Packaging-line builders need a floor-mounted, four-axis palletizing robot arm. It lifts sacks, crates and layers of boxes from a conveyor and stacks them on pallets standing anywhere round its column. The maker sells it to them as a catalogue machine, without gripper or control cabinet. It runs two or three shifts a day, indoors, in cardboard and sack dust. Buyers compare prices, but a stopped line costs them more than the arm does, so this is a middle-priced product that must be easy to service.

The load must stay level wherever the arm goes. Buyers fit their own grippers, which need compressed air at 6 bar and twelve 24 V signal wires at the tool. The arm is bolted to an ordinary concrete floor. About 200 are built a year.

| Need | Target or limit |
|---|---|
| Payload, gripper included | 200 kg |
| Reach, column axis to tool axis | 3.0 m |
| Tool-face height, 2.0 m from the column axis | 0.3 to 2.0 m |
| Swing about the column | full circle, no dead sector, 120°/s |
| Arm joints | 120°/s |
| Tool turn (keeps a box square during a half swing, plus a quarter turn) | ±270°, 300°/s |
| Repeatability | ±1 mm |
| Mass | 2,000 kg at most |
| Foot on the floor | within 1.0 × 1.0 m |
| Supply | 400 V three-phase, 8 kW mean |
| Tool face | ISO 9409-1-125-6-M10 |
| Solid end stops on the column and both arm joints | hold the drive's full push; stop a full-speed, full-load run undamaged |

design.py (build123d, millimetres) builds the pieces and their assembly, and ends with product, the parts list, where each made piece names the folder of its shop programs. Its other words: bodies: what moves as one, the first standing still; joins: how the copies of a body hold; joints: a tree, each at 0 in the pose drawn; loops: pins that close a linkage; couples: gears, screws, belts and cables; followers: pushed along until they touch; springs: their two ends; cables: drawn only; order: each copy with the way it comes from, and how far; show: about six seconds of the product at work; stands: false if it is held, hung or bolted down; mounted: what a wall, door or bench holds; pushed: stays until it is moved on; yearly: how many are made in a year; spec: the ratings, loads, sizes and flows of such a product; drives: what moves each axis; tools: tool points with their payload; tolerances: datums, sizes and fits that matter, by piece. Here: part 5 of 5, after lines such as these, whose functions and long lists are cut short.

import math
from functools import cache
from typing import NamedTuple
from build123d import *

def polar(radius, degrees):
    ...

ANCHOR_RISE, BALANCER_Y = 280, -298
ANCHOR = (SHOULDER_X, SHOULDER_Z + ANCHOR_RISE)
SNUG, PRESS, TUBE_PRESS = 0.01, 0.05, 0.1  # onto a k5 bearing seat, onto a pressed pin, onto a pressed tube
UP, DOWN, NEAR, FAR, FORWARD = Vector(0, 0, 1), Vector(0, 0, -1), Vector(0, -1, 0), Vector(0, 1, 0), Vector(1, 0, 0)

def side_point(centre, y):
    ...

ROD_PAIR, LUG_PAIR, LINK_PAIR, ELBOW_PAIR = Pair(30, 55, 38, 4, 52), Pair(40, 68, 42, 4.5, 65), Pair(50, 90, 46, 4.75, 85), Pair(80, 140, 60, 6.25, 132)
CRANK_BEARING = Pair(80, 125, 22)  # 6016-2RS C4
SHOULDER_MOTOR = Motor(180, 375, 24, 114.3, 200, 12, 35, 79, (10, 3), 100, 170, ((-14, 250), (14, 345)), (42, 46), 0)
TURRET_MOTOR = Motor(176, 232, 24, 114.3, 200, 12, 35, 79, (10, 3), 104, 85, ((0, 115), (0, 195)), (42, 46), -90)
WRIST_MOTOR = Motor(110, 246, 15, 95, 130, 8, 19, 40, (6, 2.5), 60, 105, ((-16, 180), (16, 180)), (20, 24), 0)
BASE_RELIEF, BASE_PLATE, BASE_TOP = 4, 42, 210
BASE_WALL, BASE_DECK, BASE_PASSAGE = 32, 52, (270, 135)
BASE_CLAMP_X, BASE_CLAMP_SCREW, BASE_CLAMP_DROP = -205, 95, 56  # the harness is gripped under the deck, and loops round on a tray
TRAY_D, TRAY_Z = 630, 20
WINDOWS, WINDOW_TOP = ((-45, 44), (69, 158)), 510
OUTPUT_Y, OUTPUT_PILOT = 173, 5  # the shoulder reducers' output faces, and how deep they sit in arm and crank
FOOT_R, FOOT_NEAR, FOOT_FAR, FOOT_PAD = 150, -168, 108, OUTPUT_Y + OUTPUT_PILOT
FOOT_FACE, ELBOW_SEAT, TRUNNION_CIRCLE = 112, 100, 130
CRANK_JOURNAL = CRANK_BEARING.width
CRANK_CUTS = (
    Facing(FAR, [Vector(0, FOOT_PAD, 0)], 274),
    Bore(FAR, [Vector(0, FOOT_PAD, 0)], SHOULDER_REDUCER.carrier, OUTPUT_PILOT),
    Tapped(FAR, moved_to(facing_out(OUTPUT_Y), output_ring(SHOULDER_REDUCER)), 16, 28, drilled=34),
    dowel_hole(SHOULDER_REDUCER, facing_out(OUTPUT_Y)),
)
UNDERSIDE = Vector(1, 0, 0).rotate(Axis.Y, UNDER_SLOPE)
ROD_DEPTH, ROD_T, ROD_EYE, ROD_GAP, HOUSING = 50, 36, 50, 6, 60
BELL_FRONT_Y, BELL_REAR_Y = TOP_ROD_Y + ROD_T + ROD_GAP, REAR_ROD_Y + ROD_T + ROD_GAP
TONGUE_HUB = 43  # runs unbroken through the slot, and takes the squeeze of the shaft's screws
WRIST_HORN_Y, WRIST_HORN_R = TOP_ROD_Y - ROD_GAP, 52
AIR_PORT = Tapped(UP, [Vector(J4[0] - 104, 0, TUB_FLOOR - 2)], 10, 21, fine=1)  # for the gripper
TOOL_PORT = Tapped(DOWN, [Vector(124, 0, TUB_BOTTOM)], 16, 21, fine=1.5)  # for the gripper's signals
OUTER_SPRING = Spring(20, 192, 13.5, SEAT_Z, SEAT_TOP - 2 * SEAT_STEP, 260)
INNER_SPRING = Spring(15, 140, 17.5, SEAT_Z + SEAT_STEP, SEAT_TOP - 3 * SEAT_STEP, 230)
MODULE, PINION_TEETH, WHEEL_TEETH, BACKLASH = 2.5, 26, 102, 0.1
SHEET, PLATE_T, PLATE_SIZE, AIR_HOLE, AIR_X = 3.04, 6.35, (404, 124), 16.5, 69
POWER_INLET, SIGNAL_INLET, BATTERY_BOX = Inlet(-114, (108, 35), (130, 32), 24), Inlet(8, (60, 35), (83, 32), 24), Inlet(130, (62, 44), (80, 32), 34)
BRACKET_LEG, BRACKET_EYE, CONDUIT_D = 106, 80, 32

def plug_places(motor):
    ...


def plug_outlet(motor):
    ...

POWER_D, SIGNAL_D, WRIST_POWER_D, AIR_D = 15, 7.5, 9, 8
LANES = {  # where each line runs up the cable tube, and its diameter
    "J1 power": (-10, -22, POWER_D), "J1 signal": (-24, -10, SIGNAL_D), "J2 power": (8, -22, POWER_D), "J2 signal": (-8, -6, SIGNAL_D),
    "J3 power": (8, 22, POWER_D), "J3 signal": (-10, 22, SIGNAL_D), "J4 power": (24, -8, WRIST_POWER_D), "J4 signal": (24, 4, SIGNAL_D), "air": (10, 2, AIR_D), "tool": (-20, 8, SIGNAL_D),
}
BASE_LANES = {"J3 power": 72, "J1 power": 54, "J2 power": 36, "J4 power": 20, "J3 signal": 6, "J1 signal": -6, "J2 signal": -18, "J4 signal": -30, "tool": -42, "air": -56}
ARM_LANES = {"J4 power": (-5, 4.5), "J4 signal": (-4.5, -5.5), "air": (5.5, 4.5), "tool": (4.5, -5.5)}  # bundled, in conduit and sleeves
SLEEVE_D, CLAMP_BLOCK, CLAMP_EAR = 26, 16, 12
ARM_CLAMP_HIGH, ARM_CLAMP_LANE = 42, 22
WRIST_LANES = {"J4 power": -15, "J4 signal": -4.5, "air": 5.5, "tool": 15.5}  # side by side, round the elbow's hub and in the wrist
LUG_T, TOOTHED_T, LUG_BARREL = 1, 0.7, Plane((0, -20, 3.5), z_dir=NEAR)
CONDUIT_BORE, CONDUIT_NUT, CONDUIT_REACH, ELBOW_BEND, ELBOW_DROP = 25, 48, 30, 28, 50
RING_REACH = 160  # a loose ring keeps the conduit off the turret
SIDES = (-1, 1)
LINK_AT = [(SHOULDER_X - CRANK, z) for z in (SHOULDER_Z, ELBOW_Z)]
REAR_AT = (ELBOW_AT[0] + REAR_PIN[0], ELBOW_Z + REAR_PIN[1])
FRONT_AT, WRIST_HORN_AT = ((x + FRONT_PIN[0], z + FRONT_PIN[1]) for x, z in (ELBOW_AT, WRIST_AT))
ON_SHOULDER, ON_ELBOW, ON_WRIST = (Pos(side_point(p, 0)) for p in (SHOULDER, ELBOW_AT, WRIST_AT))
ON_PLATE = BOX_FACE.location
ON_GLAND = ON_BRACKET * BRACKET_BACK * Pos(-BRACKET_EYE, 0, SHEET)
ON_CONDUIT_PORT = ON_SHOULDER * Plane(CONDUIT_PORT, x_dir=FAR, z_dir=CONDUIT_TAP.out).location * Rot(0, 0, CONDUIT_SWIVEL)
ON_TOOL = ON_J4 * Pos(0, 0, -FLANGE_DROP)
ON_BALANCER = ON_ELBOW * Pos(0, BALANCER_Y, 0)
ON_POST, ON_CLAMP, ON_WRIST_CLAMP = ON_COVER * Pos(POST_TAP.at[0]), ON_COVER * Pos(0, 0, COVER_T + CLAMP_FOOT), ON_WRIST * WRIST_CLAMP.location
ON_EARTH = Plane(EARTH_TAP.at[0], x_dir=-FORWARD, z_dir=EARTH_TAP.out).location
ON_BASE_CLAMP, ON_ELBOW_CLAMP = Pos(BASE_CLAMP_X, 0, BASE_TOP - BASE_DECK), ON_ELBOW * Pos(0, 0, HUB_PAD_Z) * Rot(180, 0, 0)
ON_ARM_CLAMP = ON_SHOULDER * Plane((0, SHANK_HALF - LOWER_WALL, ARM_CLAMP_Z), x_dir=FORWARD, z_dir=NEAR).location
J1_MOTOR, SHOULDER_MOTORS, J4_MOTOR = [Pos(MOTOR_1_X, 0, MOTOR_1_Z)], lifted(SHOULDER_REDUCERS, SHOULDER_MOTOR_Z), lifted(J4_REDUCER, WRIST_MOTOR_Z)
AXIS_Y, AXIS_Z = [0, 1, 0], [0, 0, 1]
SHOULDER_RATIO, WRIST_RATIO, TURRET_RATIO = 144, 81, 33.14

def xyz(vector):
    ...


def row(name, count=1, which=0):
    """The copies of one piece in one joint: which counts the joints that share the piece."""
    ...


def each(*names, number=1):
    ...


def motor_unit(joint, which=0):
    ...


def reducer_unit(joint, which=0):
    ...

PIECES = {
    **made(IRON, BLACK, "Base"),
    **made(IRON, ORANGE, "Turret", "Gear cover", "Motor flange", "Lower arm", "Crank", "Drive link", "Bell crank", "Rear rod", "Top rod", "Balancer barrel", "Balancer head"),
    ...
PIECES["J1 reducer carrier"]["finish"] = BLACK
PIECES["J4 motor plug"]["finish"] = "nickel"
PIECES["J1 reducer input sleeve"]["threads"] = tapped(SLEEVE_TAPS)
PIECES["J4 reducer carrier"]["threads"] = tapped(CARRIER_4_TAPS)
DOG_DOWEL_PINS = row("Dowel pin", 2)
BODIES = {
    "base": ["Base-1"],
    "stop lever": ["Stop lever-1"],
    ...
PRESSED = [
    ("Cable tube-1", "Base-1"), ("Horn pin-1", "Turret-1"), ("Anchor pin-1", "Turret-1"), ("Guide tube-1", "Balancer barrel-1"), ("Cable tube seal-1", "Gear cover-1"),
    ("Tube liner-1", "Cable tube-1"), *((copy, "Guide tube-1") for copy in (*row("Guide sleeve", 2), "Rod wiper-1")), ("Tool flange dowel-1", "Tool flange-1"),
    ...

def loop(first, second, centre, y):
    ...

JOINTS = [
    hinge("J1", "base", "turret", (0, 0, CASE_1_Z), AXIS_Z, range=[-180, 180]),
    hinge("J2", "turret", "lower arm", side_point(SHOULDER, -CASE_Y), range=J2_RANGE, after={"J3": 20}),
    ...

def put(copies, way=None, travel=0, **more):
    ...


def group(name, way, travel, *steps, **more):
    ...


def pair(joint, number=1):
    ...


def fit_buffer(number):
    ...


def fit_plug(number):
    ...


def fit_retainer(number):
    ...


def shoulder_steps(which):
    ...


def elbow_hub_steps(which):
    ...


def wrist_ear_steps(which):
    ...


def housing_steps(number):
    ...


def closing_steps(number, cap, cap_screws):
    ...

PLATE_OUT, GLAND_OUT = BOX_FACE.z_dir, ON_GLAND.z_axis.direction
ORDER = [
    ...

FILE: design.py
    *group("turret", UP, 300, put("Turret-1"), put("Horn pin-1", FAR, 100), put("Anchor pin-1", NEAR, 100), *fit_retainer(1), *fit_retainer(2), *fit_buffer(1), *fit_buffer(2), *fit_buffer(4),
           *group("J1 reducer", DOWN, 140, put([*reducer_unit("J1"), "J1 reducer input sleeve-1", *row("J1 input bearing", 2)]), put("J1 case O-ring-1", UP, 80), put("J1 carrier O-ring-1", DOWN, 20)),
           put(row("J1 case screw", 12), DOWN, 160), put(DOG_DOWEL_PINS, DOWN, 90), put("Stop dog-1", DOWN, 90), put("Stop dog screw-1", DOWN, 120)),
    put(row("J1 carrier screw", 12), UP, 300), put("Centre wheel-1", UP, 150), put(row("Centre wheel screw", 6), UP, 120),
    *group("gear cover", UP, 120, put("Gear cover-1"), put("Gear cover O-ring-1", DOWN, 20), put("Stop post-1", UP, 20), put("Stop post screw-1", UP, 90)),
    put(row("Gear cover screw", 7), UP, 90), put("Cable tube seal-1", UP, 40), put(row("Taper plug", 2), UP, 40), put("Cable clamp-1", UP, 40), put(row("Cable clamp screw", 2), UP, 50),
    *group("J1 motor", UP, 200, put(motor_unit("J1")), *(put(copy, DOWN, 100) for copy in ("Motor O-ring-1", "Pinion-1", "End washer-6", "End screw-6"))),
    put(row("Motor screw", 4), UP, 280),
    *group("conduit bracket", UP, 150, put("Conduit bracket-1"), put("Conduit gland-1", GLAND_OUT, 60), put("Conduit gland nut-1", -GLAND_OUT, 40)), put(row("Bracket screw", 2), UP, 140),
    put("Conduit ring-1", GLAND_OUT, 40),
    *group("lower arm and crank", UP, 600, put("Lower arm-1"), put("Diamond pin-2", NEAR, 50), put("Conduit elbow-1", FORWARD, 40),
           put("Arm cable clamp-1", path=[xyz(NEAR * 80), xyz(UP * 850)]), put(row("Arm clamp screw", 2), FAR, 50),
           *group("crank", FAR, 260, put("Crank-1"), put("Diamond pin-3", FAR, 50), put(each("Crank bearing outer ring", "Crank bearing inner ring"), NEAR, 40), *fit_buffer(3)),
           turn={"at": xyz(ON_SHOULDER.position), "axis": AXIS_Y, "angle": 20}),  # they come down leaning, so that the stop lug passes the anchor pin's screw
    *shoulder_steps(0), *shoulder_steps(1),
    *group("upper arm", UP, 350, put("Upper arm-1"), *elbow_hub_steps(0), put("Elbow sleeve-1", FAR, 160), *elbow_hub_steps(1), *(step for k in range(5, 9) for step in fit_buffer(k)),
           put("Elbow cable clamp-1", DOWN, 20), put(row("Elbow clamp screw", 2), DOWN, 40)),
    put("Elbow shaft-1", NEAR, 420), put("Elbow collar-1", FAR, 160), put("Trunnion-1", NEAR, 60), put(row("Trunnion screw", 8), NEAR, 60),
    *group("drive link", -FORWARD, 200, put("Drive link-1"), *(put(copies, NEAR, 70) for k in (1, 2) for copies in (pair("Link", k), *each("Link circlip", "Link near seal", number=k))),
           put(row("Link far seal", 2), FAR, 30)),
    put(row("Link pin", 2), FAR, 150), put(row("Link cap", 2), NEAR, 60), put(row("Link cap screw", 6), NEAR, 40),
    *group("rear rod", FAR, 80, put("Rear rod-1"), *housing_steps(1)), *closing_steps(1, "Rod cap-1", row("Rod cap screw", 4)),
    *group("bell crank", FAR, 120, put("Bell crank-1"), put("Bell crank seal-1", NEAR, 30), put(pair("Bell crank"), FAR, 90), *housing_steps(2), *housing_steps(3)),
    put("Bell crank washer-1", FAR, 50), put(row("Bell crank washer screw", 2), FAR, 60),
    *group("bell crank cover", FAR, 50, put("Bell crank cover-1"), put("Bell crank seal-2", FAR, 30)), put(row("Bell crank cover screw", 6), FAR, 40),
    *closing_steps(2, "Bell crank cap-1", row("Bell crank cap screw", 6)),
    *group("wrist", FORWARD, 250, put("Wrist housing-1"), *housing_steps(4), put("Air outlet-1", UP, 120), put("Tool socket-1", DOWN, 30), put("Wrist cable clamp-1", UP, 120), put("Wrist cable clamp screw-1", FAR, 60),
           *group("J4 reducer", DOWN, 70, put(reducer_unit("J4")), put("J4 case O-ring-1", UP, 30), put("J4 carrier O-ring-1", DOWN, 20)),
           put(row("J4 case screw", 16), DOWN, 60), *group("tool flange", DOWN, 30, put("Tool flange-1"), put("Tool flange dowel-1", UP, 30)), put(row("Tool flange screw", 9), DOWN, 70), fit_plug(8),
           put("Adapter O-ring-1", UP, 120), put("Motor adapter-1", UP, 200), put(row("Adapter screw", 4), UP, 120), fit_plug(6), fit_plug(7),
           *group("J4 motor", UP, 120, put(motor_unit("J4")), *(put(copy, DOWN, 70) for copy in each("J4 motor O-ring", "J4 input gear", "J4 input gear screw"))),
           put(row("J4 motor screw", 4), UP, 280)),
    put("Wrist shaft-1", NEAR, 270), *wrist_ear_steps(0), *wrist_ear_steps(1),
    put("Top rod-1", UP, 150), *closing_steps(3, "Bell crank cap-2", row("Bell crank cap screw", 6, 1)), *closing_steps(4, "Rod cap-2", row("Rod cap screw", 4, 1)),
    *group("balancer", NEAR, 150, put("Balancer barrel-1"), fit_plug(5),
           *group("guide", DOWN, 280, put("Guide tube-1"), put("Guide sleeve-1", DOWN, 70), put("Guide sleeve-2", UP, 70), put("Rod wiper-1", DOWN, 20)), put(row("Breather", 4), DOWN, 30),
           *(put(copy, UP, 680) for copy in each("Outer spring", "Inner spring")),
           *group("balancer rod", UP, 740, put("Balancer rod-1"), put("Moving spring seat-1", UP, 40), put("Spring seat screw-1", UP, 70)),
           put("Balancer head-1", UP, 30), put(row("Balancer head screw", 8), UP, 60), put(pair("Balancer"), NEAR, 70),
           put("Balancer near seal-1", NEAR, 20), put("Balancer far seal-1", FAR, 20),
           put("Rod end stud-1", DOWN, 70), put("Rod end nut-1", DOWN, 100), put(each("Rod end", "Rod end ball"), DOWN, 70)),
    put("Trunnion washer-1", NEAR, 30), put("Elbow shaft screw-1", NEAR, 240), put("End washer-5", NEAR, 30), put("End screw-5", NEAR, 40),
]


# ---- Harness of torsion-rated robot cable
LOOP_Z = TRAY_Z + 32


def way(body, frame, *points):
    """Points of a cable on one body, each with the direction that it runs in there."""
    return [[body, xyz((frame * Pos(*at)).position), xyz(((frame * Pos(*heading)).position - frame.position).normalized())] for at, heading in points]


def into_plug(body, frame, motor, which):
    return way(body, frame * plug_places(motor)[which] * plug_outlet(motor), ((0, 0, 0), DOWN))


def from_inlet(x, y, behind, line):
    """From the connector plate to the base's clamp, in a loose loop over the tray, and up the cable tube: 1.1 m twist freely between the two clamps, 160 degrees a metre."""
    (a, b, _), across_bar = LANES[line], BASE_LANES[line]
    loop = [((-80 + 0.8 * b, -105 + 0.6 * b, LOOP_Z + 8 + a), (0.6, -0.8, -0.2)), ((80, -205 + b, LOOP_Z + a), FORWARD), ((215 - b, -90, LOOP_Z + a), FAR), ((110, b, LOOP_Z + a), -FORWARD)]
    return [*way("base", ON_PLATE, ((x, y, PLATE_T - behind), DOWN)), *way("base", ON_BASE_CLAMP, *(((along, across_bar, -BASE_CLAMP_DROP), FORWARD) for along in (-8, 8))),
            *way("base", Pos(), *loop, ((a, b, BASE_TOP - BASE_DECK - 7), UP)), *way("turret", ON_CLAMP, ((a, b, 0), UP))]


def to_shoulder(which, plug):
    """Out of the cheek's front window, and up to a plug under the motor."""
    side, x = SIDES[which], sum(WINDOWS[1]) / 2 + 14 - 28 * plug
    return [*way("turret", Pos(), ((28 - 22 * plug, side * 90, 492), (0.2, side, 0)), ((x - 20, side * 175, 470), (0.6, side, -0.3)), ((x, side * 290, 440), (0.3, side, 0)),
                 ((255 + 20 * plug, side * 450, 570), (0.3, side * 0.5, 1))), *into_plug("turret", SHOULDER_MOTORS[which], SHOULDER_MOTOR, plug)]


def conduit(dy=0, dx=0):
    """It is flexible from gland to elbow, and the elbow is swivelled so that the two never face each other: at 75 degrees it bows to the far side, at a radius of 90."""
    return [*way("turret", ON_GLAND, *(((dx, dy, z), UP) for z in (CONDUIT_REACH, RING_REACH))), *way("turret", Pos(-dx, dy, 0), ((502, 40, 725), (0.15, 0.2, 1))),
            *way("lower arm", ON_CONDUIT_PORT, ((dy, -ELBOW_BEND - ELBOW_DROP, 2 + ELBOW_BEND + dx), FAR))]


def elbow_sleeve(dy=0, dx=0):
    """From the lower arm's clamp to the one under the hub; half a turn along the arm's walls gives what the elbow asks up to its stops."""
    half_turn = [((dx + 90, dy + 65, 725), (0.9, -0.9, 1)), ((dx + 95, dy - 65, 820), (-0.7, -0.8, 1)), ((dx + 5, dy - 65, 930), (-0.7, 0.7, 1))]
    return [*way("lower arm", ON_ARM_CLAMP, *(((dx, along, ARM_CLAMP_LANE - dy), FAR) for along in (-10, 10))), *way("lower arm", ON_SHOULDER, *half_turn),
            *way("upper arm", ON_ELBOW_CLAMP, *(((dx, -dy, z), DOWN) for z in (CLAMP_EAR, 0)))]


def arm_sleeve(dy=0, dx=0):
    """It lies along the upper arm's floor, in a bow that gives the wrist its slack."""
    return way("upper arm", ON_ELBOW * Pos(0, dy, -dx), ((270, 0, 170), FORWARD), ((560, -55, 82), UNDERSIDE), ((860, 55, 40), UNDERSIDE), ((1180, 0, 16), FORWARD))


def to_wrist(line):
    """Through the conduit, up the lower arm, round the front of the elbow's hub, along the upper arm, over the tongue's hub and through the clamp."""
    (dy, dx), spread, round_hub = ARM_LANES[line], WRIST_LANES[line], ELBOW_PAIR.od / 2 + 26
    hub_way = [(side_point(polar(round_hub, angle), spread), side_point(polar(1, angle + 90), 0)) for angle in (-70, -35, 0)]
    return [*way("turret", Pos(), ((45, -95 + spread, 480 + spread), (1, -0.5, 0)), ((160, -112 + spread, 494), FORWARD)), *way("turret", ON_GLAND, ((dx, dy, -14), UP)), *conduit(dy, dx),
            *way("lower arm", ON_CONDUIT_PORT, ((dy, -ELBOW_BEND, 2 + ELBOW_BEND + dx), FAR), ((dy, dx, 0), DOWN), ((dy, dx, -25), DOWN)),
            *way("lower arm", ON_SHOULDER, ((45 + dx, dy - 20, 380), (-0.3, 0.6, 1))), *elbow_sleeve(dy, dx),
            *way("upper arm", ON_ELBOW, *hub_way, ((105, spread, 115), (0.3, 0, 1))), *arm_sleeve(dy, dx),
            *way("wrist", ON_WRIST, ((0, spread, TONGUE_HUB + 6), FORWARD)), *way("wrist", ON_WRIST_CLAMP, *(((spread, 0, z), UP) for z in (-8, 8)))]


def to_wrist_plug(which, line):
    return [*way("wrist", ON_WRIST, ((135, WRIST_LANES[line], -55), (1, 0, -0.5)), ((195 + 12 * which, -70 - 10 * which, -72), (1, -0.4, 0))), *into_plug("wrist", J4_MOTOR[0], WRIST_MOTOR, which)]


def cable(d, *stretches, finish="black rubber"):
    return {"d": d, "finish": finish, "through": [point for stretch in stretches for point in stretch]}


#   Power connector, 400 V from each drive, in shielded cables with a brake pair and earth:
#     J1 motor 11 A, 33 A peak, 4 x 4 mm2; J2 and J3 motors 15 A, 45 A peak, 4 x 4 mm2; J4 motor 5 A, 15 A peak, 4 x 1.5 mm2
#   Power connector, 24 V from the drives' brake outputs: J1 1.2 A, J2 and J3 1.5 A, J4 0.6 A
#   Signal connector, 5 V 0.2 A from each drive: encoder, its 3.6 V back-up from the battery box, and the winding's thermistor
#   Signal connector, 24 V 1.5 A, fused in the cabinet: 12 cores for the gripper's valves and sensors, to the socket under the wrist
#   Earth, 6 mm2: from the power connector to the lug on a machined pad in the base; turret and wrist are earthed through their motors,
#     and in the arms the live cores lie within an earthed screen, a sheath and a sleeve
#   Air inlet, 6 bar: an 8 mm hose to the outlet in the wrist
CABLES = [
    cable(POWER_D, from_inlet(POWER_INLET.x - 9, 0, POWER_INLET.behind, "J1 power"), way("turret", Pos(), ((35, -100, 536), (1, -0.7, 0.3))), into_plug("turret", J1_MOTOR[0], TURRET_MOTOR, 0)),
    cable(SIGNAL_D, from_inlet(SIGNAL_INLET.x - 6, 8, SIGNAL_INLET.behind, "J1 signal"), way("turret", Pos(), ((-16, -80, 490), (0.2, -1, 0.5)), ((30, -122, 585), (0.7, 0, 1))), into_plug("turret", J1_MOTOR[0], TURRET_MOTOR, 1)),
    cable(POWER_D, from_inlet(POWER_INLET.x + 9, 0, POWER_INLET.behind, "J2 power"), to_shoulder(0, 0)),
    cable(SIGNAL_D, from_inlet(SIGNAL_INLET.x + 6, 8, SIGNAL_INLET.behind, "J2 signal"), to_shoulder(0, 1)),
    cable(POWER_D, from_inlet(POWER_INLET.x - 27, 0, POWER_INLET.behind, "J3 power"), to_shoulder(1, 0)),
    cable(SIGNAL_D, from_inlet(SIGNAL_INLET.x - 18, 8, SIGNAL_INLET.behind, "J3 signal"), to_shoulder(1, 1)),
    cable(WRIST_POWER_D, from_inlet(POWER_INLET.x + 27, 0, POWER_INLET.behind, "J4 power"), to_wrist("J4 power"), to_wrist_plug(0, "J4 power")),
    cable(SIGNAL_D, from_inlet(SIGNAL_INLET.x + 18, 8, SIGNAL_INLET.behind, "J4 signal"), to_wrist("J4 signal"), to_wrist_plug(1, "J4 signal")),
    cable(SIGNAL_D, from_inlet(SIGNAL_INLET.x + 22, -8, SIGNAL_INLET.behind, "tool"), to_wrist("tool"), way("wrist", ON_WRIST, (TOOL_PORT.at[0] + UP * 22, DOWN), (TOOL_PORT.at[0] + UP * 10, DOWN))),
    cable(AIR_D, from_inlet(AIR_X, 0, 22, "air"), to_wrist("air"), way("wrist", ON_WRIST, (AIR_PORT.at[0] + UP * 20, DOWN)), finish="black plastic"),
    cable(4, way("base", ON_PLATE, ((BATTERY_BOX.x, -10, PLATE_T - BATTERY_BOX.behind), DOWN), ((AIR_X, -20, -58), -FORWARD), ((SIGNAL_INLET.x + 10, -8, PLATE_T - SIGNAL_INLET.behind), UP))),
    cable(4.5, way("base", ON_PLATE, ((POWER_INLET.x - 36, 12, PLATE_T - POWER_INLET.behind), DOWN)), way("base", Pos(), ((-358, 128, 70), (0.4, -0.2, -1))),
          way("base", ON_EARTH * Pos(0, 0, TOOTHED_T) * LUG_BARREL.location, ((0, 0, 0), DOWN)), finish="green plastic"),
    cable(CONDUIT_D, conduit(), finish="black plastic"), cable(SLEEVE_D, elbow_sleeve(), finish="black plastic"), cable(SLEEVE_D, arm_sleeve(), finish="black plastic"),
]


def drive(joint, motor, number, rated, peak, speed):
    return {"joint": joint, "by": each(f"{motor} motor stator", f"{motor} motor rotor", number=number), "rated": rated, "peak": peak, "speed": speed, "brake": True}


def geared(follows, joint, ratio, gear, carrier):
    return {"follows": follows, "drive": joint, "ratio": ratio, "between": [gear, carrier], "unit": True}


def spring_seats(name, spring):
    return {"copy": name, "from": ["balancer", xyz(ON_BALANCER.position + UP * spring.foot)], "to": ["balancer rod", xyz(ON_BALANCER.position + UP * spring.head)]}


product = {
    "name": "Four-axis palletizing robot arm, 200 kg",
    "yearly": 200,
    "pieces": PIECES,
    "bodies": BODIES,
    "joins": [*([*pieces, "press"] for pieces in PRESSED), *([clip, "Drive link-1", "snap"] for clip in row("Link circlip", 2))],  # the circlips go in with pliers
    "joints": JOINTS,
    "loops": [loop("drive link", "upper arm", LINK_AT[1], 0), loop("rear rod", "bell crank", REAR_AT, BELL_REAR_Y + HOUSING / 2),
              loop("top rod", "wrist", WRIST_HORN_AT, WRIST_HORN_Y - HOUSING / 2), loop("balancer rod", "turret", ANCHOR, BALANCER_Y)],
    "couples": [
        geared("J1 input", "J1", -TURRET_RATIO, "J1 reducer input sleeve-1", "J1 reducer crankshaft-1"),
        {"follows": "J1 rotor", "drive": "J1 input", "ratio": -WHEEL_TEETH / PINION_TEETH, "between": ["Pinion-1", "Centre wheel-1"]},
        geared("J2 rotor", "J2", SHOULDER_RATIO, "Shoulder input gear-1", "Shoulder reducer crankshaft-1"),
        geared("J3 rotor", "J3", SHOULDER_RATIO, "Shoulder input gear-2", "Shoulder reducer crankshaft-4"),
        geared("J4 rotor", "J4", WRIST_RATIO, "J4 input gear-1", "J4 reducer crankshaft-1"),
    ],
    "followers": [{"joint": "stop lever pin", "between": ["Stop lever-1", "Stop dog-1"], "pushed": True}],
    "springs": [spring_seats("Outer spring-1", OUTER_SPRING), spring_seats("Inner spring-1", INNER_SPRING)],
    # Within the coupled limit, weight and payload ask 7700 N m of J2 at most, of which the balancer leaves 2600, and 3400 of J3.
    "drives": [drive("J1", "J1", 1, 2450, 7300, 120), drive("J2", "Shoulder", 1, 3800, 10900, 120), drive("J3", "Shoulder", 2, 3800, 10900, 120), drive("J4", "J4", 1, 485, 1400, 300)],
    "tools": [{"on": "Tool flange-1", "at": xyz(ON_TOOL.position), "payload_kg": 200}],
    "cables": CABLES,
    "order": ORDER,
    "show": [
        {"move": {"J1": -50, "J2": 15, "J3": 10, "J4": -90}, "seconds": 1.1},
        {"move": {"J2": 35, "J3": 40}, "seconds": 0.7},
        {"move": {"J2": 0, "J3": 0}, "seconds": 1.0},
        {"move": {"J1": 60, "J2": -12, "J3": 8, "J4": 270}, "seconds": 1.9},
        {"move": {"J2": 46, "J3": 35}, "seconds": 1.2},
        {"move": {"J1": 0, "J2": 0, "J3": 0, "J4": 0}, "seconds": 1.5},
    ],
    "tolerances": {"Crank": {"general": "ISO 2768-mK", "datums": [xyz(p) for p in (side_point(polar(110, 0), OUTPUT_Y), Vector(0, FOOT_PAD - 2, 0), CRANK_CUTS[-1].at[0] + NEAR * 10)],
                             "features": [{"at": xyz(Vector(CRANK_BEARING.bore + SNUG, 2 * FOOT_FACE - CRANK_JOURNAL, 0) / 2), "size": [-0.015, 0.02]}]}},
    "stands": False,
    "mounted": ["Base-1"],
    "spec": {"grams": 1815000, "volts": 400, "watts": 8000, "mates": [["Tool flange-1", "PCD 125"]]},
}
